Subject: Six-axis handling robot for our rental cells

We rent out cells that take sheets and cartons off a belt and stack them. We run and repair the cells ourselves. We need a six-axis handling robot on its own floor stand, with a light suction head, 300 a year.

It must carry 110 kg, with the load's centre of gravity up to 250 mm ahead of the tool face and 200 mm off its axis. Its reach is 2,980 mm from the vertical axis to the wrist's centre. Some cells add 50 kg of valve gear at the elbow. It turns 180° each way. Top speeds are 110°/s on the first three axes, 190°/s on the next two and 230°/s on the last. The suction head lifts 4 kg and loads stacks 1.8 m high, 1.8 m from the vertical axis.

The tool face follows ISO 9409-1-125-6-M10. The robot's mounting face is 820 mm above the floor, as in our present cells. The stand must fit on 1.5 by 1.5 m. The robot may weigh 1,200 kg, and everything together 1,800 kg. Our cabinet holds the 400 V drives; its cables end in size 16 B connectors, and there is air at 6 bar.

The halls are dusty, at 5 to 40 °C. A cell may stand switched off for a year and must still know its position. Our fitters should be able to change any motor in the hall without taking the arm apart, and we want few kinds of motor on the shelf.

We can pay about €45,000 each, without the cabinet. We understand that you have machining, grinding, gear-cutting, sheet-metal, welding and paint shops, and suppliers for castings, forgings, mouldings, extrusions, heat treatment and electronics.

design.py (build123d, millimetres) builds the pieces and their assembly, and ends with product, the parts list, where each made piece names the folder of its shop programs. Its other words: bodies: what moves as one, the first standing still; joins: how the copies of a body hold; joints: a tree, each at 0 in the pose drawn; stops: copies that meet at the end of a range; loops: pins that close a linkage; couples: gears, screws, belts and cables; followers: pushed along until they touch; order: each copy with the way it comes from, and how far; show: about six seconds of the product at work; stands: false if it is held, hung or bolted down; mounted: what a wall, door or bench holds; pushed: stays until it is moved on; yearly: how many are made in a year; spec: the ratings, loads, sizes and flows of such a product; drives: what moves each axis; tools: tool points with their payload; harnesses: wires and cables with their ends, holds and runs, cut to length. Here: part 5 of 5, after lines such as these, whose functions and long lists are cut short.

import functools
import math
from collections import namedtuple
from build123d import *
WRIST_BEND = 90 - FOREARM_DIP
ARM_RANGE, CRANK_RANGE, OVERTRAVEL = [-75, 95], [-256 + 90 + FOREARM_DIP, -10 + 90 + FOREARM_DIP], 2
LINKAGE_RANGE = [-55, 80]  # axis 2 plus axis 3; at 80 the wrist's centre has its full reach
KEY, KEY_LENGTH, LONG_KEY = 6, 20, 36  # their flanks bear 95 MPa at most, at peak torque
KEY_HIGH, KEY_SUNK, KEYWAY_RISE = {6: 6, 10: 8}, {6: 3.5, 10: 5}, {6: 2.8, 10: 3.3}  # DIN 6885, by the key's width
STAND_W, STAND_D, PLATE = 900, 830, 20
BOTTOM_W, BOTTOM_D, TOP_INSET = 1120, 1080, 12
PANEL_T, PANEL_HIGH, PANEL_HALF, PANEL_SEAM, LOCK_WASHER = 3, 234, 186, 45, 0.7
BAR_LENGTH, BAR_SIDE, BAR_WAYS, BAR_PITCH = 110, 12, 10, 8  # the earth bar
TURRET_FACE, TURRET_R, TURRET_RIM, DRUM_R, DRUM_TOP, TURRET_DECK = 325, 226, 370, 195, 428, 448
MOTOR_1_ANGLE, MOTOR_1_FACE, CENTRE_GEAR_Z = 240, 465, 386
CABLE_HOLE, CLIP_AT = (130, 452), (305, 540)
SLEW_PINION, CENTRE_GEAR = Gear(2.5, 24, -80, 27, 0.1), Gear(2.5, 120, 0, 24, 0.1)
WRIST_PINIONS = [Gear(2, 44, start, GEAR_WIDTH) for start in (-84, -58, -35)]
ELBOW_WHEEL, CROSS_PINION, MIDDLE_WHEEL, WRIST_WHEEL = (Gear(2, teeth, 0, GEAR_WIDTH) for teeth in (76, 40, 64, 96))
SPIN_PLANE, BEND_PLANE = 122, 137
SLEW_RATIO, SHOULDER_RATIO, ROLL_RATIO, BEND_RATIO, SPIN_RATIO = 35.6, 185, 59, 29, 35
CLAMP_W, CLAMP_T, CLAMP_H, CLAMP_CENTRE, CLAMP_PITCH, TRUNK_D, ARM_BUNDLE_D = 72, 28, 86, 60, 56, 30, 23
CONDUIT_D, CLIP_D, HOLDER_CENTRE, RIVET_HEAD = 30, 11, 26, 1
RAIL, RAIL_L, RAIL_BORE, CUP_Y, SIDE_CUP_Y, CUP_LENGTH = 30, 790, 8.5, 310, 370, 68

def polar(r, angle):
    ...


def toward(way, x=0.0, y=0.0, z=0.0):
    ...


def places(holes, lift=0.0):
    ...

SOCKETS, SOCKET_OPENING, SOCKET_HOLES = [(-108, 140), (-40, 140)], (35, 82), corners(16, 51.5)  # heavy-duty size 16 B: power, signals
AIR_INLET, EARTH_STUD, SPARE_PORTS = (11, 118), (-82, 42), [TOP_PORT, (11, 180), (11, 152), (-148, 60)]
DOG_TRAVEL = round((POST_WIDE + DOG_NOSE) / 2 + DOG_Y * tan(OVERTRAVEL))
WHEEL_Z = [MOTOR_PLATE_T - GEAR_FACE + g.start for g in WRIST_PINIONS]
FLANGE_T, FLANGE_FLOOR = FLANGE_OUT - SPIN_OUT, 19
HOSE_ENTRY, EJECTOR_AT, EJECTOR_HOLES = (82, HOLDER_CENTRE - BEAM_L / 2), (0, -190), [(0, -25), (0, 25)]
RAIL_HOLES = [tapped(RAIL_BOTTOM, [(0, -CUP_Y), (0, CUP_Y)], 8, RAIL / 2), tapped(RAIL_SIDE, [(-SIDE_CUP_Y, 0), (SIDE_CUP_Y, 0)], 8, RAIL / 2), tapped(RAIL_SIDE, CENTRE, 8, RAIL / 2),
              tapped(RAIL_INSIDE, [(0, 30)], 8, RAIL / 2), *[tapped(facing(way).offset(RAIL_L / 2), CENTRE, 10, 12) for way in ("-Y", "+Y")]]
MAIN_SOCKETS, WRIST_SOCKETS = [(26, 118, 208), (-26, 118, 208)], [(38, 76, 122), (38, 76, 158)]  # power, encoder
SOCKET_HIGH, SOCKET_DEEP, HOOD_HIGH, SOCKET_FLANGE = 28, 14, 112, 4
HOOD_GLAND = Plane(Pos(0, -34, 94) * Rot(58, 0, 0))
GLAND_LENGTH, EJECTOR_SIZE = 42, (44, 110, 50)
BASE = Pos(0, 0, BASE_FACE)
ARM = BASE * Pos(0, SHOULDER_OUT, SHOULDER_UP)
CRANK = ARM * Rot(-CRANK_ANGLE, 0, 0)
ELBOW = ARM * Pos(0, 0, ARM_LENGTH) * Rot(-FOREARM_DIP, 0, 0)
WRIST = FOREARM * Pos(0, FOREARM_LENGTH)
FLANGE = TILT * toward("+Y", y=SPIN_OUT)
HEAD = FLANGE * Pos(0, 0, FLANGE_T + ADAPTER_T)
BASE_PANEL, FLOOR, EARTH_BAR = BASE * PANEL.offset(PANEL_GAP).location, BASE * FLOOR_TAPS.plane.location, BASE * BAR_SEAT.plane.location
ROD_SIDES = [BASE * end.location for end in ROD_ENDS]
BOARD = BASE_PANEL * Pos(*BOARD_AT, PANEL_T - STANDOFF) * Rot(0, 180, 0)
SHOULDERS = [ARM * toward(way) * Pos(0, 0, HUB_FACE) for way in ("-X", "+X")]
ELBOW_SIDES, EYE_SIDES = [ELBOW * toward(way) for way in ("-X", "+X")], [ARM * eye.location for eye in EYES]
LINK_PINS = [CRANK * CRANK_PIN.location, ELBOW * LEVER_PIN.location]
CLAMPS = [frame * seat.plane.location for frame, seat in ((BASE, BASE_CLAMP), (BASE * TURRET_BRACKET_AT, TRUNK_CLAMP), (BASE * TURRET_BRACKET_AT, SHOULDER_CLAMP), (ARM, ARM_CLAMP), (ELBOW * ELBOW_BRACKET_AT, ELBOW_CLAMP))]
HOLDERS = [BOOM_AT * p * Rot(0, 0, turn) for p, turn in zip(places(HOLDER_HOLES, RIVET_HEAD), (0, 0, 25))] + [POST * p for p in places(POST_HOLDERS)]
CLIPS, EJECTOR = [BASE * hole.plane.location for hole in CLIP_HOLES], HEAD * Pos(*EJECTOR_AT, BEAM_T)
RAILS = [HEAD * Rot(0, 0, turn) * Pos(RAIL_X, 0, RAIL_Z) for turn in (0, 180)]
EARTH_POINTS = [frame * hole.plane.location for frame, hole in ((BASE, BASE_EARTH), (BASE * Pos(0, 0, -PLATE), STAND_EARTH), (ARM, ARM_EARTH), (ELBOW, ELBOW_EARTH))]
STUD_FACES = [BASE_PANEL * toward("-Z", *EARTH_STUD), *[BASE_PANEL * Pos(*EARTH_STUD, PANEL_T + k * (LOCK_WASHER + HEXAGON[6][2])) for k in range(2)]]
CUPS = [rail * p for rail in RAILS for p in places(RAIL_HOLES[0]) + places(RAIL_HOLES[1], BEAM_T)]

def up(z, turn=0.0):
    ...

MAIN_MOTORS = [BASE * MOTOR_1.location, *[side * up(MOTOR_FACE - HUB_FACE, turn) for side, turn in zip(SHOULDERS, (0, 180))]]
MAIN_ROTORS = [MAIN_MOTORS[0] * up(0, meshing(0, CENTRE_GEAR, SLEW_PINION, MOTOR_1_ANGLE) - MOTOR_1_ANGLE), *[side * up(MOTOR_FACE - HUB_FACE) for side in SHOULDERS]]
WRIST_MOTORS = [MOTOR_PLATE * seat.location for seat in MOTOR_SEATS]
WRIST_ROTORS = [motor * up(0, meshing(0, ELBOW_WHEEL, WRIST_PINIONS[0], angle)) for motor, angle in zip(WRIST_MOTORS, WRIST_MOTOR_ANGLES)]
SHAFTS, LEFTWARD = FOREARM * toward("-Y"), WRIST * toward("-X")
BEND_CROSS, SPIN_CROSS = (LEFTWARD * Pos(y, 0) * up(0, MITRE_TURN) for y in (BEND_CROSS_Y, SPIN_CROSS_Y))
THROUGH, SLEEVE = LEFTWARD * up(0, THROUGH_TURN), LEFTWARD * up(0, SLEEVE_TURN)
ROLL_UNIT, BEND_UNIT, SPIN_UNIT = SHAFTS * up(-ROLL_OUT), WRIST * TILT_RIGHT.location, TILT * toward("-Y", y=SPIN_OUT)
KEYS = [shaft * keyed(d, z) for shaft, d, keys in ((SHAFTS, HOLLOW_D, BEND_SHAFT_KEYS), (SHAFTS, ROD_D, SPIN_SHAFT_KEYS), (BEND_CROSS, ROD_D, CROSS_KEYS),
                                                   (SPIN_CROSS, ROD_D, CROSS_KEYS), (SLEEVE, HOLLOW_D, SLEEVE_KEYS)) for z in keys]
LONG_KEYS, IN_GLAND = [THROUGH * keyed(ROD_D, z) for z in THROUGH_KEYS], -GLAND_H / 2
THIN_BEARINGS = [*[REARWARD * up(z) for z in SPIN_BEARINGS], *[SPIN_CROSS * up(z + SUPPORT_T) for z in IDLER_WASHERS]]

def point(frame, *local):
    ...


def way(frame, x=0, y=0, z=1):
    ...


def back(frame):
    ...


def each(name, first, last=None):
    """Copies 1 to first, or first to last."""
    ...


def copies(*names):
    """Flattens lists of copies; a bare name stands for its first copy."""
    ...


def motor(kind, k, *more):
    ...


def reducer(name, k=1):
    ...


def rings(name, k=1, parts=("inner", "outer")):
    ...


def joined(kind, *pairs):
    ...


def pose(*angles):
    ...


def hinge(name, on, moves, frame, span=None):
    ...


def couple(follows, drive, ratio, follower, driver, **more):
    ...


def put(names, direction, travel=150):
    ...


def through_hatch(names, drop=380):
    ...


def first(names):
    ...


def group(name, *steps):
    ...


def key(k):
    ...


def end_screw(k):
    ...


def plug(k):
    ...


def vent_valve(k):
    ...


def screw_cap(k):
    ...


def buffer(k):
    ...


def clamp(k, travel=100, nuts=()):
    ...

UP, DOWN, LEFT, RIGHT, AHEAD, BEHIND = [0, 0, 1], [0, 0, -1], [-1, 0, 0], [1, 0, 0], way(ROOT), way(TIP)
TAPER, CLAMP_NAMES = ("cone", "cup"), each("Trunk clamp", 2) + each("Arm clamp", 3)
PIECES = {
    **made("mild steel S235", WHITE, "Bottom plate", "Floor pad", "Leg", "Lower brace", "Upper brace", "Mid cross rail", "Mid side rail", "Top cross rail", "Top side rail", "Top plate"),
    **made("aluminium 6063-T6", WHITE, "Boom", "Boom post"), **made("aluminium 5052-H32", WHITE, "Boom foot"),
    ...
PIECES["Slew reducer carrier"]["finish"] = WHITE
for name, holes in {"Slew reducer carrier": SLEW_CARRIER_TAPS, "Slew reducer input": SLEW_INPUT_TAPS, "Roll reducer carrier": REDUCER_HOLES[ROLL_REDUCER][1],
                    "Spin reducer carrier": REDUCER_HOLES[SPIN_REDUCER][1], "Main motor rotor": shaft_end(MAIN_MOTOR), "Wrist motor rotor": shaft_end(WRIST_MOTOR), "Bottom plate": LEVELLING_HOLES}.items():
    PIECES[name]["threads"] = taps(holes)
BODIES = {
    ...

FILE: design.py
    "elbow": copies("Elbow housing", "Elbow pin", "Elbow stud", "Elbow shaft", "Elbow sleeve", "Elbow shim", "Elbow washer", "Elbow shaft screw", "Elbow cap", each("Elbow bearing cone", 2), each("Elbow pin screw", 8),
                    "Roll O-ring", each("Plate O-ring", 3), each("Clamp nut", 5, 6), each("Rivet nut", 3), "Link pin-2", "Pin sleeve-2", "Link locknut-2", each("Link pin screw", 4, 6),
                    each("Link bearing cone", 3, 4), "Plate cap", "Motor plate", each("Motor plate screw", 7), each("Motor plate dowel", 2), *[motor("Wrist", k) for k in (1, 2, 3)], each("Wrist motor screw", 12),
                    "Small bearing outer-1", "Roll reducer case", each("Roll case screw", 16), "Elbow bracket", each("Elbow bracket screw", 2), "Arm clamp-3", each("Clamp screw", 9, 10),
                    "Boom", "Boom post", "Boom foot", each("Boom screw", 4), each("Conduit holder", 3), "Oil plug-5", "Vent valve-4", "Roll ring", "Roll bearing outer", "Earth screw-4", "Earth lock washer-4"),
    **{f"rotor {k + 3}": copies(f"Wrist motor rotor-{k}", f"{name} pinion", f"End washer-{k}", f"End screw-{k}") for k, name in ((1, "Roll"), (2, "Bend"), (3, "Spin"))},
    "roll input": copies("Roll reducer input", "Roll gear"),
    "forearm": copies("Forearm tube", "Root flange", "Wrist flange", "Roll reducer carrier", each("Forearm screw", 12), each("Wrist screw", 8), each("Shaft bearing outer", 2), "Dry bearing outer", "Wrist body",
                      "Spin barrel", "Bend housing", "Barrel shim", "Housing shim", each("Barrel screw", 4), each("Thin bearing outer", 2), each("Cross housing", 2), each("Cross shim", 2), each("Cross housing screw", 8),
                      each("Small bearing outer", 2, 5), "Gear cover", each("Gear cover screw", 10), "Bend cover", each("Bend cover screw", 16), "Bend reducer case", each("Bend case screw", 12),
                      "Trunnion bearing outer", "Trunnion seal", each("Shaft seal", 2), "Roll bearing inner", "Oil plug-6", "Vent valve-5", "Barrel O-ring", "Spigot O-ring-1", "Forearm O-ring", "Wrist O-ring", "Bend O-ring", "Cover O-ring"),
    "bend gear": copies("Bend gear", "Thrust bearing-2"),
    "spin gear": copies("Spin gear"),
    "sleeve gear": copies("Spin sleeve gear", "Hub bearing outer"),
    "bend shaft": copies("Bend shaft", "Hollow mitre gear-1", "Large support washer", "Large shaft collar", each("Key", 2), each("Shaft bearing inner", 2), "Dry bearing inner", each("Steady bush", 2), "Middle bush",
                         "Rod seal", "Thrust bearing-1"),
    "spin shaft": copies("Spin shaft", "Shaft collar", "Support washer-1", "Mitre gear-1", each("Key", 3, 4), "Small bearing inner-1", each("Thin bearing inner", 2), "End washer-5", "End screw-5"),
    "bend cross": copies("Cross shaft-1", "Cross spacer-1", "Mitre gear-2", "Bend cross gear", each("Key", 5, 6), each("Small bearing inner", 2, 3), each("End washer", 6, 7), each("End screw", 6, 7)),
    "spin cross": copies("Cross shaft-2", "Cross spacer-2", "Mitre gear-3", "Spin cross gear", each("Key", 7, 8), each("Small bearing inner", 4, 5), each("End washer", 8, 9), each("End screw", 8, 9),
                         each("Thin bearing inner", 3, 4), each("Support washer", 2, 3)),
    "idler": copies("Idler gear", each("Thin bearing outer", 3, 4)),
    "bend input": copies("Through shaft", "Bend input gear", "Bend reducer input", each("Long key", 2), "Hub bearing inner", "End washer-4", "End screw-4"),
    "tilt": copies("Tilt housing", "Bend reducer carrier", each("Bend carrier screw", 8), "Trunnion", each("Bonded seal", 6), each("Trunnion screw", 6), "Trunnion bearing inner", each("Sleeve bearing outer", 2),
                   "Spin reducer case", each("Spin case screw", 12), "Trunnion shim", "Nose shim", "Oil plug-7", "Spigot O-ring-2", "Tilt O-ring", "Spin O-ring"),
    "spin sleeve": copies("Spin sleeve", "Hollow mitre gear-2", each("Key", 9, 10), each("Sleeve bearing inner", 2)),
    "spin input": copies("Spin reducer input", "Mitre gear-4"),
    "flange": copies("Tool flange", "Spin reducer carrier", each("Flange screw", 6), "Tool adapter", "Tool dowel", "Tool beam", "Beam end", "Post end", each("Tool screw", 6), each("Cup rail", 2), each("Rail bolt", 2),
                     each("Rail plug", 4), each("Hose fitting", 2), each("Suction cup", 8), "Ejector", "Hose post", "Hose grommet", each("Head screw", 4), each("Conduit holder", 4, 6), each("Screw cap", 3, 4)),
}

SIDE_RAILS = [("cross", 1), ("side", 1), ("cross", 2), ("side", 2)]
BRACE_LEGS = [3, 4, 4, 1, 1, 2, 2, 3]
JOINS = [
    # MAG on steel: butt welds, ground flush, on the forearm and fillets elsewhere. TIG on the aluminium boom and beam.
    # The floor pads are welded on site, once the bolts have levelled the pedestal; the order puts them earlier
    *joined("weld", *[(n, "Bottom plate") for n in each("Floor pad", 4) + each("Leg", 4) + each("Lower brace", 8)],
            *[pair for k, leg in enumerate(BRACE_LEGS) for rail in ["%s rail-%d" % SIDE_RAILS[k // 2]] for pair in (
                (f"Lower brace-{k + 1}", "Mid " + rail), (f"Upper brace-{k + 1}", "Mid " + rail), (f"Upper brace-{k + 1}", f"Leg-{leg}"), ("Mid " + rail, f"Leg-{leg}"), ("Top " + rail, f"Leg-{leg}"))],
            *[("Top plate", "Top %s rail-%d" % rail) for rail in SIDE_RAILS], ("Boom post", "Boom foot"), ("Boom", "Boom post"), ("Root flange", "Forearm tube"), ("Wrist flange", "Forearm tube"),
            *[(n, "Top plate") for n in each("Base nut", 4)], ("Beam end", "Tool beam"), ("Post end", "Tool beam")),
    # Dowels have their m6 fit, and bearing rings on h6 shafts a transition fit with retaining compound; both are drawn size on size
    *joined("press", *[(n, "Board panel") for n in each("Standoff", 4)], *[(n, "Base") for n in each("Base dowel", 2)], ("Sleeve seal", "Base"), *[(n, "Link") for n in each("Link bearing cup", 4)],
            *[(n, "Lower arm") for n in each("Elbow seal", 2) + each("Elbow bearing cup", 2)], *[(n, "Elbow housing") for n in each("Motor plate dowel", 2)], ("Tool dowel", "Tool flange"),
            *[pair for k in (1, 2) for pair in ((f"Steady bush-{k}", "Bend shaft"), (f"Slew buffer-{k}", "Stop rod"),
                                                (f"Thin bearing inner-{k}", "Spin shaft"), (f"Thin bearing outer-{k}", "Spin barrel"), (f"Thin bearing inner-{k + 2}", "Cross shaft-2"), (f"Thin bearing outer-{k + 2}", "Idler gear"),
                                                (f"Sleeve bearing inner-{k}", "Spin sleeve"), (f"Sleeve bearing outer-{k}", "Trunnion"))],
            *[pair for bearing in (rings("Shaft", 2), rings("Dry")) for pair in zip(bearing, ("Bend shaft", "Bend housing"))], *[(n, "Link") for n in each("Link seal", 4)],
            ("Shaft seal-1", "Root flange"), ("Shaft seal-2", "Bend housing"), ("Rod seal", "Bend shaft"), ("Trunnion seal", "Wrist body"), ("Plate cap", "Motor plate"), ("Sleeve liner", "Cable sleeve"),
            *[pair for k in range(2, 6) for pair in ((f"Small bearing inner-{k}", f"Cross shaft-{k // 2}"), (f"Small bearing outer-{k}", f"Cross housing-{k // 2}"))],
            ("Shaft bearing outer-1", "Root flange"), ("Small bearing outer-1", "Motor plate"), ("Hub bearing outer", "Spin sleeve gear"), ("Trunnion bearing inner", "Trunnion"), ("Trunnion bearing outer", "Wrist body"),
            ("Foot bearing inner", "Crank"), ("Crank cap", "Crank")),
    # Keyed wheels are bonded with retaining compound, so that their keys add no play
    *joined("glue", ("Roll gear", "Roll reducer input"), ("Bend cross gear", "Cross shaft-1"), ("Spin cross gear", "Cross shaft-2"),
            ("Elbow shaft", "Elbow pin"), ("Middle bush", "Bend shaft"), ("Bend input gear", "Through shaft"), *zip(each("Hollow mitre gear", 2), ["Bend shaft", "Spin sleeve"]),
            *zip(each("Mitre gear", 4), ["Spin shaft", *each("Cross shaft", 2), "Spin reducer input"])),
    *joined("clamp", ("Shaft collar", "Spin shaft"), ("Large shaft collar", "Bend shaft"), ("Large boot clip", "Cable boot"), ("Small boot clip", "Cable boot"), ("Cable boot", "Cable sleeve")),
    *joined("snap", *[(n, "Connector panel") for n in each("Blanking cap", 4)], ("Grommet", "Turret bracket"), ("Hose grommet", "Tool beam")),
    *joined("crimp", *[(n, "Boom") for n in each("Rivet nut", 3)]),
]

ORDER = [
    group("top plate", first("Top plate"), put(each("Base nut", 4), DOWN)),
    group("pedestal", first("Bottom plate"), put(each("Floor pad", 4), DOWN), put(each("Leg", 4), UP), put(each("Lower brace", 8), UP),
          *[put("Mid %s rail-%d" % rail, UP, 450) for rail in SIDE_RAILS], *[put(n, UP, 350) for n in each("Upper brace", 8)], *[put("Top %s rail-%d" % rail, UP) for rail in SIDE_RAILS], put("@top plate", UP)),
    {"put": ["@pedestal"]}, put(each("Floor anchor", 12), UP), put(each("Anchor washer", 12), UP), put(each("Anchor nut", 12), UP), put(each("Levelling nut", 4), UP), put(each("Levelling bolt", 4), UP),

    group("slew reducer", first(reducer("Slew")), put("Centre gear", UP), put(each("Centre gear screw", 6), UP)),
    group("foot", first("Base"), put("Sleeve seal", UP), put("Pilot O-ring-1", UP), plug(1), put("Earth bar", DOWN, 250), put(each("Earth bar screw", 2), DOWN, 250)),
    group("column", first("Turret"), put(each("Slew buffer", 2), DOWN), put("Stop dog", DOWN), put("Stop rod", RIGHT, 450), put(each("Stop rod screw", 2), [0, 1, 0]),
          put("Slew O-ring", DOWN), put("@slew reducer", DOWN), put(each("Slew case screw", 16), DOWN), put("@foot", DOWN, 200), put(each("Slew carrier screw", 12), DOWN, 300),
          put("Sleeve O-ring", UP), put("Cable sleeve", UP, 300), put(each("Sleeve screw", 4), UP), put("Sleeve liner", UP, 320), put("Cable boot", UP), put("Large boot clip", UP), put("Small boot clip", UP),
          plug(2), vent_valve(1), screw_cap(1), screw_cap(2), put("Cable clip-1", LEFT), put("Cable clip-2", RIGHT)),
    put("@column", UP), put(each("Base dowel", 2), UP), *[put(n, UP) for n in each("Base washer", 4) + each("Base bolt", 4)], through_hatch(CLAMP_NAMES[0]), through_hatch(each("Clamp screw", 2)),
    put("Panel gasket", way(BASE_PANEL)), put(each("Panel spacer", 11), way(BASE_PANEL)),
    group("motor 1", first(motor("Main", 1, "rotor")), put("Slew pinion", DOWN), put("Slew pinion washer", DOWN), put("Slew pinion screw", DOWN)),
    put("Pilot O-ring-2", UP), put("@motor 1", UP), put(each("Main motor screw", 4), UP, 320),
    group("crank", first("Crank"), *buffer(4), put(rings("Foot"), LEFT), put("Journal washer", LEFT), put("Journal screw", LEFT)),
    group("lower arm", first("Lower arm"), *buffer(1), *buffer(2), *buffer(3), *clamp(4, 250), put("Hub cover", DOWN), put(each("Hub cover screw", 3), RIGHT, 250),
          put(rings("Elbow", 1, TAPER), LEFT), put("Elbow seal-1", LEFT), put(rings("Elbow", 2, TAPER), RIGHT), put("Elbow seal-2", RIGHT), put("@crank", RIGHT)),
    {"put": ["@lower arm"], "path": [way(CRANK, 0, -60, 0), [0, -150, 400]]},
    *[group(f"shoulder reducer {k}", first(reducer("Shoulder", k)), put(f"Hub O-ring-{k}", side)) for k, side in ((1, RIGHT), (2, LEFT))],
    *[step for k, side in ((1, LEFT), (2, RIGHT)) for step in (
        put(f"@shoulder reducer {k}", side), put(each("Hub screw", 12 * k - 11, 12 * k), side, 200), put(f"Adapter O-ring-{k}", side), put(f"Motor adapter-{k}", side),
        put(each("Cheek screw", 24 * k - 23, 24 * k), side), plug(k + 2), vent_valve(k + 1),
        put(f"Pilot O-ring-{k + 2}", side), put(motor("Main", k + 1, "rotor"), side), put(each("Main motor screw", 4 * k + 1, 4 * k + 4), side, 320))],
    group("turret bracket", first("Turret bracket"), put("Grommet", RIGHT), *clamp(2, nuts=(1, 2)), *clamp(3, nuts=(3, 4))), put("@turret bracket", UP, 60), put(each("Turret bracket screw", 2), UP, 60),

    group("spin shaft", first("Spin barrel"), put(rings("Thin", 1), AHEAD), put(rings("Thin", 2), BEHIND), put("Spin shaft", BEHIND, 200), key(3), put("Mitre gear-1", AHEAD), *end_screw(5),
          put("Support washer-1", BEHIND, 1350), put("Shaft collar", BEHIND, 1350)),
    group("bend shaft", first("Bend housing"), put(rings("Shaft", 2), AHEAD), put("Shaft seal-2", BEHIND), put(rings("Dry"), BEHIND), put("Bend shaft", BEHIND), put("Middle bush", BEHIND, 700), put("Steady bush-1", AHEAD), put("Steady bush-2", BEHIND),
          put("Rod seal", BEHIND), key(1), put("Hollow mitre gear-1", AHEAD), put("Large support washer", BEHIND, 1250), put("Large shaft collar", BEHIND, 1250)),
    *[group(f"cross shaft {k}", first(f"Cross housing-{k}"), put(rings("Small", 2 * k), RIGHT), put(f"Cross shaft-{k}", LEFT), put(f"Cross spacer-{k}", LEFT), put(rings("Small", 2 * k + 1), LEFT),
            key(2 * k + 3), put(f"Mitre gear-{k + 1}", RIGHT), *end_screw(2 * k + 4), {"put": [f"Key-{2 * k + 4}"], "path": [way(KEYS[2 * k + 3], z=6), [-60, 0, 0]]}) for k in (1, 2)],
    group("trunnion", first("Trunnion"), put(rings("Trunnion"), RIGHT), put(rings("Sleeve", 1), RIGHT), put(rings("Sleeve", 2), LEFT), put("Spin sleeve", LEFT),
          key(9), put("Hollow mitre gear-2", RIGHT), {"put": ["Key-10"], "path": [way(KEYS[9], z=6), [-60, 0, 0]]}, put("Trunnion shim", RIGHT), put("Spigot O-ring-2", RIGHT)),
    group("spin reducer", first(reducer("Spin")), put("Mitre gear-4", UP)),
    group("bend reducer", first(reducer("Bend")), put("Tilt O-ring", LEFT)),
    group("sleeve gear", first("Spin sleeve gear"), put(rings("Hub"), LEFT)),
    group("idler", first("Idler gear"), put(rings("Thin", 3), RIGHT), put("Support washer-3", LEFT), put(rings("Thin", 4), LEFT)),
    group("through shaft", first("Through shaft"), put("Long key-2", way(LONG_KEYS[1]), 30), put("Bend input gear", LEFT)),
    # The wrist is built with its long shafts, so that its mitre pairs are shimmed and tried on the bench
    group("wrist", first("Wrist body"), put("Trunnion seal", LEFT), put("Barrel O-ring", BEHIND), put("Barrel shim", BEHIND), put("@spin shaft", BEHIND, 200),
          put("Spigot O-ring-1", BEHIND, 1250), put("Housing shim", BEHIND, 1250), put("@bend shaft", BEHIND, 1300), put(each("Barrel screw", 4), BEHIND),
          put(each("Cross shim", 2), LEFT), put("@cross shaft 1", LEFT), put("@cross shaft 2", LEFT), put(each("Cross housing screw", 8), LEFT),
          put("Tilt housing", AHEAD, 300), put("@trunnion", LEFT), put(each("Bonded seal", 6), LEFT), put(each("Trunnion screw", 6), LEFT),
          put("@sleeve gear", LEFT), put("Spin cross gear", LEFT), put("Support washer-2", LEFT), put("@idler", LEFT), *end_screw(9), put("Bend cross gear", LEFT), *end_screw(7), put("@through shaft", LEFT, 300),
          {"put": ["Long key-1"], "path": [way(LONG_KEYS[0], z=15), [80, 0, 0]]}, put("Bend O-ring", RIGHT), put("@bend reducer", RIGHT), put(each("Bend case screw", 12), RIGHT), put(each("Bend carrier screw", 8), RIGHT),
          *end_screw(4), put("Spin O-ring", DOWN), put("Nose shim", DOWN), put("@spin reducer", DOWN, 200), put(each("Spin case screw", 12), DOWN), put("Tool flange", DOWN), put(each("Flange screw", 6), DOWN), put("Tool dowel", DOWN),
          put("Gear cover", LEFT), put(each("Gear cover screw", 10), LEFT), put("Cover O-ring", RIGHT), put("Bend cover", RIGHT), put(each("Bend cover screw", 16), RIGHT),
          plug(6), plug(7), vent_valve(5), put("Wrist O-ring", BEHIND, 1250)),
    group("forearm tube", first("Forearm tube"), put("Root flange", BEHIND), put("Wrist flange", AHEAD)),
    group("forearm", {"put": ["@forearm tube"]}, put("@wrist", AHEAD, 1250), *[put(n, BEHIND, 60) for n in each("Wrist screw", 8)],
          put("Shaft seal-1", BEHIND, 250), put(rings("Shaft", 1), BEHIND, 250), put("Forearm O-ring", BEHIND, 250)),
    group("roll reducer", first(reducer("Roll")), put("Roll gear", BEHIND)),
    group("motor plate", first("Motor plate"), put(rings("Small", 1), AHEAD), put("Plate cap", BEHIND)),
    group("roll bearing", first("Roll ring"), put(rings("Roll"), BEHIND)),
    *[group(f"motor {k + 3}", first(motor("Wrist", k, "rotor")), put(f"{name} pinion", AHEAD), *end_screw(k)) for k, name in ((1, "Roll"), (2, "Bend"), (3, "Spin"))],
    group("elbow", first("Elbow housing"), put("Roll O-ring", AHEAD), put("@roll reducer", AHEAD), put("@roll bearing", AHEAD), put(each("Roll case screw", 16), AHEAD),
          put("@forearm", AHEAD, 250), *[put(n, AHEAD, 60) for n in each("Forearm screw", 12)],
          put("Thrust bearing-1", BEHIND), key(2), key(4), put("Bend gear", BEHIND), put("Thrust bearing-2", BEHIND), put("Spin gear", BEHIND),
          put(each("Motor plate dowel", 2), BEHIND), put("@motor plate", BEHIND, 400), put(each("Motor plate screw", 7), BEHIND), put(each("Plate O-ring", 3), BEHIND),
          *[step for k in (1, 2, 3) for step in (put(f"@motor {k + 3}", BEHIND, 400), put(each("Wrist motor screw", 4 * k - 3, 4 * k), BEHIND, 250))],
          plug(5), vent_valve(4)),
    put("@elbow", way(ELBOW), 300),
    group("elbow pin", first("Elbow pin"), put("Elbow stud", LEFT), put("Elbow shaft", LEFT)), put("@elbow pin", RIGHT, 450), put(each("Elbow pin screw", 5, 8), RIGHT),
    *[put(n, LEFT) for n in ("Elbow sleeve", "Elbow shim", "Elbow washer", "Elbow shaft screw", "Elbow cap", each("Elbow pin screw", 4))],
    group("link", first("Link"), *buffer(5), put(each("Grease nipple", 2), [0, -1, 0]), *[put(n, side) for k, side in enumerate((RIGHT, LEFT, LEFT, RIGHT), 1) for n in (rings("Link", k, TAPER), f"Link seal-{k}")]),
    put("@link", [0, -1, 0], 200),
    *[step for k, side, other in ((1, LEFT, RIGHT), (2, RIGHT, LEFT)) for step in (
        put(f"Link pin-{k}", side), put(each("Link pin screw", 3 * k - 2, 3 * k), side), put(f"Pin sleeve-{k}", other), put(f"Link locknut-{k}", other))],
    put("Crank cap", RIGHT),

    group("elbow bracket", first("Elbow bracket"), *clamp(5, nuts=(5, 6))), put("@elbow bracket", LEFT, 200), put(each("Elbow bracket screw", 2), LEFT),
    group("boom", first("Boom foot"), put("Boom post", way(ELBOW)), put("Boom", way(ELBOW)), put(each("Rivet nut", 3), way(HOLDERS[0])), put(each("Conduit holder", 3), way(HOLDERS[0]))),
    put("@boom", way(ELBOW)), put(each("Boom screw", 4), way(ELBOW)),
    *[group(f"rail {k}", first(f"Cup rail-{k}"), put(f"Rail plug-{2 * k - 1}", way(rail, 0, -1, 0)), put(f"Rail plug-{2 * k}", way(rail, 0, 1, 0)), put(f"Hose fitting-{k}", UP), screw_cap(k + 2))
      for k, rail in enumerate(RAILS, 1)],
    group("head", first("Tool beam"), put("Post end", [0, 1, 0]), put("Beam end", [0, -1, 0]), put("Hose post", [0, 1, 0]), {"put": each("Head screw", 3, 4), "path": [[0, -60, 0], [0, 0, -200]]},
          put("Hose grommet", UP), put("Ejector", DOWN, 200), put(each("Head screw", 2), UP),
          put(each("Conduit holder", 4, 6), way(HOLDERS[3])), put("@rail 1", DOWN), put("Rail bolt-1", RIGHT), put("@rail 2", DOWN), put("Rail bolt-2", LEFT),
          *[put(n, way(cup)) for n, cup in zip(each("Suction cup", 8), CUPS)], put("Tool adapter", UP)),
    put("@head", DOWN), put(each("Tool screw", 6), DOWN, 250),

    group("connector panel", first("Connector panel"), *[put(n, way(BASE_PANEL)) for n in (each("Blanking cap", 4), each("Panel socket", 2), each("Socket screw", 8), "Air inlet", "Panel handle")],
          put(["Air inlet nut", "Earth lock washer-5", *each("Socket nut", 8), *each("Handle screw", 2)], back(BASE_PANEL)), put("Earth stud", back(BASE_PANEL)),
          *[put(n, way(BASE_PANEL)) for n in ("Earth lock washer-6", "Earth nut-1")]),
    group("board panel", first("Board panel"), put(each("Standoff", 4), way(BASE_PANEL)), put("Encoder board", way(BOARD)), put(each("Board screw", 4), way(BOARD))),
    *[put(n, way(BASE_PANEL)) for n in ("@board panel", "@connector panel", each("Panel screw", 8), each("Seam screw", 3), each("Plug hood", 2), "Earth lock washer-7", "Earth nut-2")],
    *[put(f"{name}-{k}", way(frame), 250) for k, frame in enumerate(EARTH_POINTS, 1) for name in ("Earth lock washer", "Earth screw")],
    through_hatch("Floor gasket", 130), through_hatch("Floor plate", 130), put(each("Floor screw", 16), DOWN),
]

# The controller stands in a cabinet of its own, with the fuses of all rails, and its cables end at the base.
#   400 V: six servo amplifiers, 18 A each to motors 1 to 3 and 5.3 A each to motors 4 to 6, through the power socket.
#   Earth: the power socket's leading PE contact and the panel's stud, which takes a wire from the cell, each feed the earth bar in the base. From the bar a core goes to each motor,
#   to the lower arm and to the elbow housing; the turret has those of its three motors, through bare flange faces. A strap bonds the pedestal, and the panels are bare under screws and spacers.
#   24 V: six brake outputs of 1 A in the same cables. The stop button cuts amplifiers and brakes in the cabinet, and the brakes close.
#   24 V, 0.3 A: through the signal socket to the encoder board, and behind a fuse to the ejector, whose vacuum switch signals to an input and whose blow-off valve has an output. Air at 6 bar comes from a valve of the line.
#   5 V, 0.6 A: from the board's converter to the six encoders, with a data pair each; 4.9 V reach the farthest.
#   3.6 V, 0.2 mA: from the board's lithium cell to the encoders' turn counters, on a core of its own, for 12 000 hours with the cabinet off.
# Each encoder's screen ends on the board's screen plane, which four metal standoffs bond to the panel. The signal link's screen joins that plane to the socket's frame, and the cell's cables have EMC glands.
# Inside the robot the motors' lines are fine-stranded cores in a sleeve. They bear 1100 degrees of twist a metre and the signal cables 400; axis 1 asks 390 of the 0.46 m that lie along it
def phases(k, heavy):
    amps, size = (18, heavy) if k < 4 else (5.3, "1 mm2")
    return [(f"U{k}", f"{size} black", amps), (f"V{k}", f"{size} black", amps), (f"W{k}", f"{size} black", amps), ("PE", f"{size} green-yellow", 0),
            (f"BRAKE{k}+", "0.75 mm2 red", 1), (f"BRAKE{k}-", "0.75 mm2 blue", 1)]


def power_lines(heavy):
    """Motor, its pin, net, size and amps of the lines that pass the power socket's contacts."""
    return [(k, pin, *line) for k in range(1, 7) for pin, line in enumerate(phases(k, heavy), 1) if line[0] != "PE"]


def signals(nets):
    return [(net, ("brown", "white", "blue", "black", "pink", "grey")[k % 6], 0.3 if net in ("+24V", "0V") else 0.1) for k, net in enumerate(nets)]


def cable(kind, start, end, cores, first_pin=1, **more):
    return {"kind": kind, "from": start, "to": end, "cores": [[net, str(first_pin + k), str(k + 1), colour, amps] for k, (net, colour, amps) in enumerate(cores)], **more}


def framed(lead):
    """The last core starts on the connector's frame and shell."""
    lead["cores"][-1][1] = "PE"
    return lead


def socket(on, by, frame, **more):
    return {"on": on, "by": by, "at": point(frame), "out": way(frame), "row": way(frame, 1, 0, 0), **more}


def header(ref):
    return {"board": "Encoder board-1", "ref": ref, "keyed": "polarizing keys and labels"}


def held(by, frame, centre):
    return {"by": by, "at": point(frame, 0, 0, centre), "along": way(frame, 0, 1, 0)}


def led(frame, *spots):
    return [point(frame, *spot) for spot in spots]


def sleeved(*via):
    return {"via": list(via), "cover": "sleeve"}


def lug(on, frame, turn=0.0):
    """A ring terminal under an earth screw or its nut."""
    return {**socket(on, "ring M6", frame * up(0, turn) * toward("-Y")), "row": way(frame)}

def terminals(x):
    return socket("Earth bar-1", "ferrule", EARTH_BAR * toward("+Y", x, BAR_SIDE / 2, BAR_SIDE / 2), pitch=BAR_PITCH)


def supply(name, end, length, drop, coil, lane, **conductors):
    """From the panel over the pedestal's rail, round its floor and away to the right."""
    r, z = coil
    spare = [[*map(round, polar(r, angle)), z + max(0, 135 - angle)] for angle in range(0, 316, 45)]
    return {"name": name, "ends": {"robot": end, "cell": {"by": "open", "at": [BOTTOM_W / 2 + 20, *lane], "out": LEFT}},
            "runs": [["robot", length, *drop, *spare, [STAND_W / 2 - 40, lane[0] - 20, lane[1] + 10], "cell"]], **conductors}


SWITCH_NETS = ["VALVES", "BLOW", "0V", "VACUUM"]  # M8 to IEC 61076-2-104: 24 V on pin 1, 0 V on pin 3, the switch's output on pin 4
ENCODER_NETS = [["VENC", "0V", f"DATA{k}P", f"DATA{k}N", "VBAT", "SCREEN"] for k in range(1, 7)]
SIGNAL_NETS = ["+24V", "0V", *[net for nets in ENCODER_NETS for net in nets[2:4]], "BLOW", "VACUUM", "0V", "SCREEN"]
MOTOR_PLUGS = [(f"Main motor case-{k}", "M23", [frame * toward("-Z", *at) for at in MAIN_SOCKETS]) for k, frame in enumerate(MAIN_MOTORS, 1)]
MOTOR_PLUGS += [(f"Wrist motor case-{k}", "M17", [frame * toward("+Y", *at) for at in WRIST_SOCKETS]) for k, frame in enumerate(WRIST_MOTORS, 1)]
CONTACT_AMPS = (40, 10)  # the nine phases of motors 1 to 3 have the 40 A contacts and the one PE core the frame; the other 21 lines, 5.3 A at most, have 10 A contacts
INSIDE = [socket("Connector panel-1", "heavy-duty", BASE_PANEL * toward("-Z", *at, PANEL_T - SOCKET_DEEP), drawn=f"Panel socket-{k}", amps=CONTACT_AMPS[k - 1], keyed="coding pins") for k, at in enumerate(SOCKETS, 1)]
OUTSIDE = [socket(f"Panel socket-{k}", "heavy-duty", BASE_PANEL * Pos(*at, PANEL_T) * HOOD_GLAND.location * up(GLAND_LENGTH), drawn=f"Plug hood-{k}", amps=CONTACT_AMPS[k - 1], keyed="coding pins") for k, at in enumerate(SOCKETS, 1)]
EARTH_CORES = [("power.PE", "6 mm2 green-yellow"), *[(f"motor {k}.4", phases(k, "4 mm2 PTFE")[3][1]) for k in range(1, 7)], *[(f"{name} earth.1", "2.5 mm2 green-yellow") for name in ("arm", "elbow")]]
THREADED = {"fitted_in_place": True}  # the contacts at the base go into their housings once the harness is down through the boot
HOSE = {"kind": "PU hose blue", "d": 10}
HARNESSES = [
    {"name": "Robot", "after": "Tool screw-6",
     "ends": {"power": INSIDE[0] | THREADED, **{name: header(ref) | THREADED for name, ref in (("arm encoders", "J2"), ("wrist encoders", "J4"), ("inputs", "J3"))},
              "air": socket("Air inlet-1", "fitting", BASE_PANEL * toward("-Z", *AIR_INLET, PANEL_T - 22)),
              **{f"{name} {k}": socket(case, plug, frame, keyed="coded inserts and labels") for k, (case, plug, frames) in enumerate(MOTOR_PLUGS, 1) for name, frame in zip(("motor", "encoder"), frames)},
              "earth bar": terminals(BAR_PITCH / 2), "arm earth": lug("Earth screw-3", EARTH_POINTS[2], 180), "elbow earth": lug("Earth screw-4", EARTH_POINTS[3], -90),
              "ejector": socket("Ejector-1", "fitting", EJECTOR * toward("-Y", 8, -EJECTOR_SIZE[1] / 2, 38)), "switch": socket("Ejector-1", "M8", EJECTOR * toward("-Y", -10, -EJECTOR_SIZE[1] / 2, 24))},
     "holds": {**{name: held(by, frame, CLAMP_CENTRE) for name, by, frame in zip(("base", "turret", "shoulder", "arm", "elbow"), CLAMP_NAMES, CLAMPS)},
               **{f"holder {k}": held(f"Conduit holder-{k}", frame, HOLDER_CENTRE) for k, frame in enumerate(HOLDERS, 1)},
               **{f"cheek {k + 1}": held(f"Cable clip-{k}", frame, HOLDER_CENTRE) for k, frame in enumerate(CLIPS, 1)},
               "earths": {"at": point(BASE, -55, -285, 105), "along": [0.6, 0.78, -0.18]},
               "conduit": {"at": point(ELBOW, -60, -335, 320), "along": way(ELBOW, 0.1, 0.3, 1)}},
     "runs": [sleeved("power", 150, "earths", 120, "base"), {"via": ["earths", 175, "earth bar"], "cover": "ties"},
              {"via": ["arm encoders", 310, "base"], "cover": "ties"}, {"via": ["wrist encoders", 295, "base"], "cover": "ties"}, ["inputs", 300, "base"], ["air", 270, "base"],
              sleeved("base", 1140, *led(BASE, (-50, -90, 75), (-160, 30, 50), (-120, 170, 45), (0, 140, 45), (5, 15, 105), (0, 0, 230), (0, 0, 400)), "turret"),
              ["turret", 575, *led(BASE, (15, -15, 665), (45, -75, 700), (72, -118, 640), (84, -122, 545), (58, -158, 490), (26, -192, 545)), "encoder 1"],
              sleeved("turret", 625, *led(BASE, (10, -18, 670), (35, -82, 705), (62, -134, 640), (76, -146, 545), (42, -196, 482), (0, -238, 545)), "motor 1"),
              sleeved("turret", 665, *led(BASE, (-25, 12, 650), (-80, 50, 620), (-125, 95, 520), (-190, 125, 460), (-250, *CABLE_HOLE), (-296, 200, 480)), "cheek 2"),
              sleeved("turret", 660, *led(BASE, (25, 0, 648), (74, 0, 640), (130, 5, 590), (150, 55, 505), (195, 112, 460), (250, *CABLE_HOLE), (296, 200, 480)), "cheek 3"),
              *[run for k in (2, 3) for run in (sleeved(f"cheek {k}", 290, f"motor {k}"), [f"cheek {k}", 290, f"encoder {k}"])],
              sleeved("turret", 155, "shoulder"),
              sleeved("shoulder", 1005, *led(ARM, (0, -90, -160), (0, 20, -70), (-10, 30, 100), (-5, 30, 350)), "arm"),
              sleeved("arm", 965, *led(ARM, (-45, 90, 800), (-40, 40, 960), (-15, -55, 1075)), *led(ELBOW, (-20, -140, -40), (-70, -270, -30)), "elbow"),
              *[sleeved("elbow", length - less, *led(ELBOW, (x - 15, -345, 230), (x, -345, top - 70), ((x + to) / 2, -270, top), (to, y, top - 70)), f"{name} {k}")
                for k, x, to, high, length in ((4, -95, -78, 490, 660), (5, -65, -30, 450, 690), (6, -20, 66, 440, 720)) for name, y, top, less in (("motor", -170, high, 0), ("encoder", -205, high - 30, 90))],
              ["arm", 280, *led(ARM, (5, 45, 720), (30, 85, 760)), "arm earth"], sleeved("elbow", 765, *led(ELBOW, (-130, -345, 230), (-125, -330, 400), (-115, -230, 465), (-98, -90, 435)), "elbow earth"),
              ["elbow", 274, "conduit"],
              {"via": ["conduit", 466, *led(ELBOW, (-45, -275, 440), (-15, -170, 555)), "holder 1", 591, "holder 2", 563, "holder 3",
                       1110, *led(WRIST, (-110, -230, 270), (-210, -100, 140), (-175, 120, 85), (0, 285, 120)), "holder 4", 44, "holder 5", 44, "holder 6"], "cover": "conduit 22"},
              ["holder 6", 256, point(HEAD * Pos(0, -3), *HOSE_ENTRY, 5), point(HEAD, 60, -345, 55), "ejector"], ["holder 6", 235, point(HEAD * Pos(0, 5), *HOSE_ENTRY, 5), point(HEAD, 48, -360, 46), "switch"]],
     "wires": [*[[net, f"power.{contact}", f"motor {k}.{pin}", size + " flex 600 V", amps] for contact, (k, pin, net, size, amps) in enumerate(power_lines("4 mm2 PTFE"), 1)],
               *[["PE", f"earth bar.{place}", end, size + " flex 600 V"] for place, (end, size) in enumerate(EARTH_CORES, 1)]],
     "cables": [*[cable("6x0.14 screened robot cable", ("arm encoders", "wrist encoders")[k // 3], f"encoder {k + 1}", signals(nets), 1 + 6 * (k % 3)) for k, nets in enumerate(ENCODER_NETS)],
                cable("4x0.25 robot cable", "inputs", "switch", signals(SWITCH_NETS)), {**HOSE, "from": "air", "to": "ejector"}]},
    {"name": "Signal link", "after": "Tool screw-6", "ends": {"socket": INSIDE[1], "board": header("J1")},
     "runs": [["socket", 330, *led(BASE_PANEL, (-25, 160, -105), (35, 165, -135), (95, 160, -100)), "board"]], "cables": [framed(cable("18x0.25 screened cable", "socket", "board", signals(SIGNAL_NETS)))]},
    *[{"name": name, "after": "Earth screw-4", "ends": {"from": start, "to": end}, "runs": [["from", *run, "to"]], "wires": [["PE", "from.1", "to.1", "6 mm2 green-yellow flex"]]} for name, start, run, end in (
        ("Base strap", lug("Earth stud-1", STUD_FACES[0], -90), [370], terminals(-BAR_PITCH * (BAR_WAYS - 1) / 2)),
        ("Pedestal strap", lug("Earth screw-1", EARTH_POINTS[0], 180), [210, *led(BASE, (283, -35, -25), (290, -90, -48))], lug("Earth screw-2", EARTH_POINTS[1])))],
    *[{"name": f"Vacuum {k}", "ends": {"ejector": socket("Ejector-1", "fitting", EJECTOR * toward("+Y", side * 11, EJECTOR_SIZE[1] / 2, 30)), "rail": socket(f"Hose fitting-{k}", "fitting", rail * places(RAIL_HOLES[3], 20)[0])},
       "runs": [["ejector", 200 - 25 * side, "rail"]], "cables": [{**HOSE, "d": 8, "from": "ejector", "to": "rail"}]} for k, side, rail in zip((1, 2), (1, -1), RAILS)],
    supply("Motor cable", OUTSIDE[0], 3450, [[-115, -595, 760], [-150, -530, 570], [-140, -380, 455], [0, -250, 350], [190, -160, 260]], (300, 56), (0, 54),
           cables=[framed(cable("31x6 screened cable", "robot", "cell", [*[line[2:] for line in power_lines("6 mm2")], ("PE", "6 mm2 green-yellow", 0)], d=29))]),  # it is named by its thickest cores
    supply("Signal cable", OUTSIDE[1], 3180, [[-60, -585, 770], [-105, -525, 580], [-100, -390, 462], [-65, -315, 432], [20, -270, 345], [185, -170, 235]], (260, 52), (30, 52),
           cables=[framed(cable("18x0.5 screened cable", "robot", "cell", signals(SIGNAL_NETS), d=18))]),
    supply("Air supply", socket("Air inlet-1", "fitting", BASE_PANEL * toward("-Y", AIR_INLET[0], AIR_INLET[1] - 34, PANEL_T + 40)), 3050,
           [[0, -480, 760], [-55, -440, 580], [-50, -345, 452], [50, -260, 370], [190, -140, 290]], (280, 80), (50, 70), cables=[{**HOSE, "d": 12, "from": "robot", "to": "cell"}]),
    supply("Earth", lug("Earth nut-2", STUD_FACES[2] * Pos(0, -6)), 2600,
           [[-75, -462, 760], [-30, -420, 580], [-15, -330, 445], [130, -170, 280]], (215, 46), (18, 76), wires=[["PE", "robot.1", "cell.1", "6 mm2 green-yellow"]]),
]

SLEW_STAGE, ELBOW_STAGE = CENTRE_GEAR.teeth / SLEW_PINION.teeth, ELBOW_WHEEL.teeth / WRIST_PINIONS[0].teeth
product = {
    "name": "Six-axis parallelogram handling robot, 110 kg, on its pedestal",
    "yearly": 300,
    "pieces": PIECES,
    "bodies": BODIES,
    "joins": JOINS,
    "joints": [
        hinge("axis 1", "base", "turret", BASE * up(TURRET_FACE), [-180, 180]),
        hinge("axis 2", "turret", "lower arm", SHOULDERS[0], ARM_RANGE),
        hinge("axis 3", "turret", "crank", SHOULDERS[1], CRANK_RANGE),
        hinge("elbow pivot", "lower arm", "elbow", ELBOW_SIDES[1], LINKAGE_RANGE),
        hinge("link pivot", "crank", "link", LINK_PINS[0]),
        # Axes 4 to 6 have the ranges of the bare wrist, which no cable crosses. With this head and its conduit fitted, the cell's software limits are
        # 60 degrees each way on axis 4, 60 up and 30 down on axis 5 and 90 each way on axis 6
        hinge("axis 4", "elbow", "forearm", ROLL_UNIT, [-280, 280]),
        hinge("axis 5", "forearm", "tilt", LEFTWARD, [-120 - WRIST_BEND, 120 - WRIST_BEND]),
        hinge("axis 6", "tilt", "flange", SPIN_UNIT, [-2700, 2700]),
        hinge("centre gear", "turret", "centre gear", BASE * up(CENTRE_GEAR_Z)),
        *[hinge(f"rotor {k}", "turret" if k < 4 else "elbow", f"rotor {k}", frame) for k, frame in enumerate(MAIN_ROTORS + WRIST_ROTORS, 1)],
        *[hinge(name, "elbow", name, SHAFTS * up(z)) for name, z in zip(("roll input", "bend gear", "spin gear"), WHEEL_Z)],
        hinge("sleeve gear", "forearm", "sleeve gear", SLEEVE * up(SPIN_PLANE)),
        *[hinge(name, "forearm", name, frame) for name, frame in (("bend shaft", SHAFTS), ("spin shaft", SHAFTS), ("bend cross", BEND_CROSS), ("spin cross", SPIN_CROSS), ("idler", THIN_BEARINGS[2]), ("bend input", THROUGH))],
        hinge("spin sleeve", "tilt", "spin sleeve", SLEEVE),
        hinge("spin input", "tilt", "spin input", SPIN_UNIT),
        {**hinge("stop dog", "turret", "stop dog", ROD_SIDES[1], [-DOG_TRAVEL, DOG_TRAVEL]), "type": "slide"},
    ],
    "stops": [*[{"joint": "elbow pivot", "at": angle, "between": [buffer_name, "Crank-1"]} for angle, buffer_name in zip(LINKAGE_RANGE, ("Buffer-2", "Buffer-5"))],
              *[{"joint": "stop dog", "at": side * DOG_TRAVEL, "between": ["Stop dog-1", f"Slew buffer-{k}"]} for k, side in ((1, -1), (2, 1))]],
    "followers": [{"joint": "stop dog", "between": ["Stop dog-1", "Base-1"], "pushed": True}],
    "loops": [{"between": ["link", "elbow"], "at": point(LINK_PINS[1]), "axis": RIGHT},
              *[{"between": [wheel, shaft], "at": point(KEYS[k - 1], 0, 0, KEY_SUNK[KEY]), "axis": way(KEYS[k - 1], 0, 1, 0)}
                for wheel, shaft, k in (("bend gear", "bend shaft", 2), ("spin gear", "spin shaft", 4), ("sleeve gear", "spin sleeve", 10))]],
    "couples": [
        couple("centre gear", "axis 1", SLEW_RATIO, "Slew reducer input", "Slew reducer carrier", unit=True),
        couple("rotor 1", "centre gear", -SLEW_STAGE, "Slew pinion", "Centre gear"),
        couple("rotor 2", "axis 2", SHOULDER_RATIO, "Shoulder reducer input-1", "Shoulder reducer carrier-1", unit=True),
        couple("rotor 3", "axis 3", SHOULDER_RATIO, "Shoulder reducer input-2", "Shoulder reducer carrier-2", unit=True),
        couple("roll input", "axis 4", -ROLL_RATIO, "Roll reducer input", "Roll reducer carrier", unit=True),
        couple("rotor 4", "roll input", -ELBOW_STAGE, "Roll pinion", "Roll gear"),
        couple("bend input", "axis 5", -BEND_RATIO, "Bend reducer input", "Bend reducer carrier", unit=True),
        couple("idler", "bend input", -WRIST_WHEEL.teeth / MIDDLE_WHEEL.teeth, "Idler gear", "Bend input gear"),
        couple("bend cross", "idler", -MIDDLE_WHEEL.teeth / CROSS_PINION.teeth, "Bend cross gear", "Idler gear"),
        couple("bend shaft", "bend cross", -1, "Hollow mitre gear-1", "Mitre gear-2"),
        couple("rotor 5", "bend gear", -ELBOW_STAGE, "Bend pinion", "Bend gear"),
        couple("spin input", "axis 6", -SPIN_RATIO, "Spin reducer input", "Spin reducer carrier", unit=True),
        couple("spin sleeve", "spin input", 1, "Hollow mitre gear-2", "Mitre gear-4"),
        couple("spin cross", "sleeve gear", -WRIST_WHEEL.teeth / MIDDLE_WHEEL.teeth, "Spin cross gear", "Spin sleeve gear"),
        couple("spin shaft", "spin cross", -1, "Mitre gear-1", "Mitre gear-3"),
        couple("rotor 6", "spin gear", -ELBOW_STAGE, "Spin pinion", "Spin gear"),
    ],
    # Ratings: the motor's torque through its gearing at 80 %, or what the reducer or the wrist permits if that is less.
    # Within the linkage's range, weight and 110 kg ask at most 4400 N m of axis 2 and 3000 N m of axis 3; with 50 kg more on the elbow, axis 2 is asked 5000.
    # "speed" is the top speed, not that at rated torque: axes 2 and 3 give 5100 N m without end up to 30 degrees a second and 2300 N m at 110, and the controller slows a loaded, stretched arm to suit
    "drives": [
        {"joint": "axis 1", "by": ["Main motor case-1", "Main motor rotor-1"], "rated": 3100, "peak": 7800, "speed": 110, "brake": True},
        {"joint": "axis 2", "by": ["Main motor case-2", "Main motor rotor-2"], "rated": 5100, "peak": 9300, "speed": 110, "brake": True},
        {"joint": "axis 3", "by": ["Main motor case-3", "Main motor rotor-3"], "rated": 5100, "peak": 9300, "speed": 110, "brake": True},
        {"joint": "axis 4", "by": ["Wrist motor case-1", "Wrist motor rotor-1"], "rated": 638, "peak": 1600, "speed": 190, "brake": True},
        {"joint": "axis 5", "by": ["Wrist motor case-2", "Wrist motor rotor-2"], "rated": 638, "peak": 1600, "speed": 190, "brake": True, "with": "axis 4"},
        {"joint": "axis 6", "by": ["Wrist motor case-3", "Wrist motor rotor-3"], "rated": 314, "peak": 800, "speed": 230, "brake": True, "with": "axis 5"},
    ],
    "tools": [{"on": "Tool flange-1", "at": point(FLANGE, 0, 0, FLANGE_T), "payload_kg": 110}],
    "harnesses": HARNESSES,
    "order": ORDER,
    "show": [
        {"move": pose(40, 40, -16, 0, -16, 0), "seconds": 1.3},
        {"move": pose(40, 0, 10, 0, 10, 0), "seconds": 1.1},
        {"move": pose(-145, 0, 10, 25, -25, -45), "seconds": 2},
        {"move": pose(-145, 35, -20, 0, -20, -45), "seconds": 1.2},
        {"move": pose(0, 0, 0, 0, 0, 0), "seconds": 2},
    ],
    "stands": False,
    "mounted": each("Floor pad", 4) + each("Floor anchor", 12),
    "spec": {"grams": 1070000 + 530000 + 20000,  # the robot, and estimates for its pedestal and for boom and head
             "volts": 400, "mates": [["Tool flange-1", "PCD 125"]],
             "flows": [{"of": "air", "bar": 0.8, "in": point(CUPS[4 * k], 0, 0, CUP_LENGTH - 12), "out": point(rail * places(RAIL_HOLES[3], 16)[0]), "bore": 3} for k, rail in enumerate(RAILS)]},
}
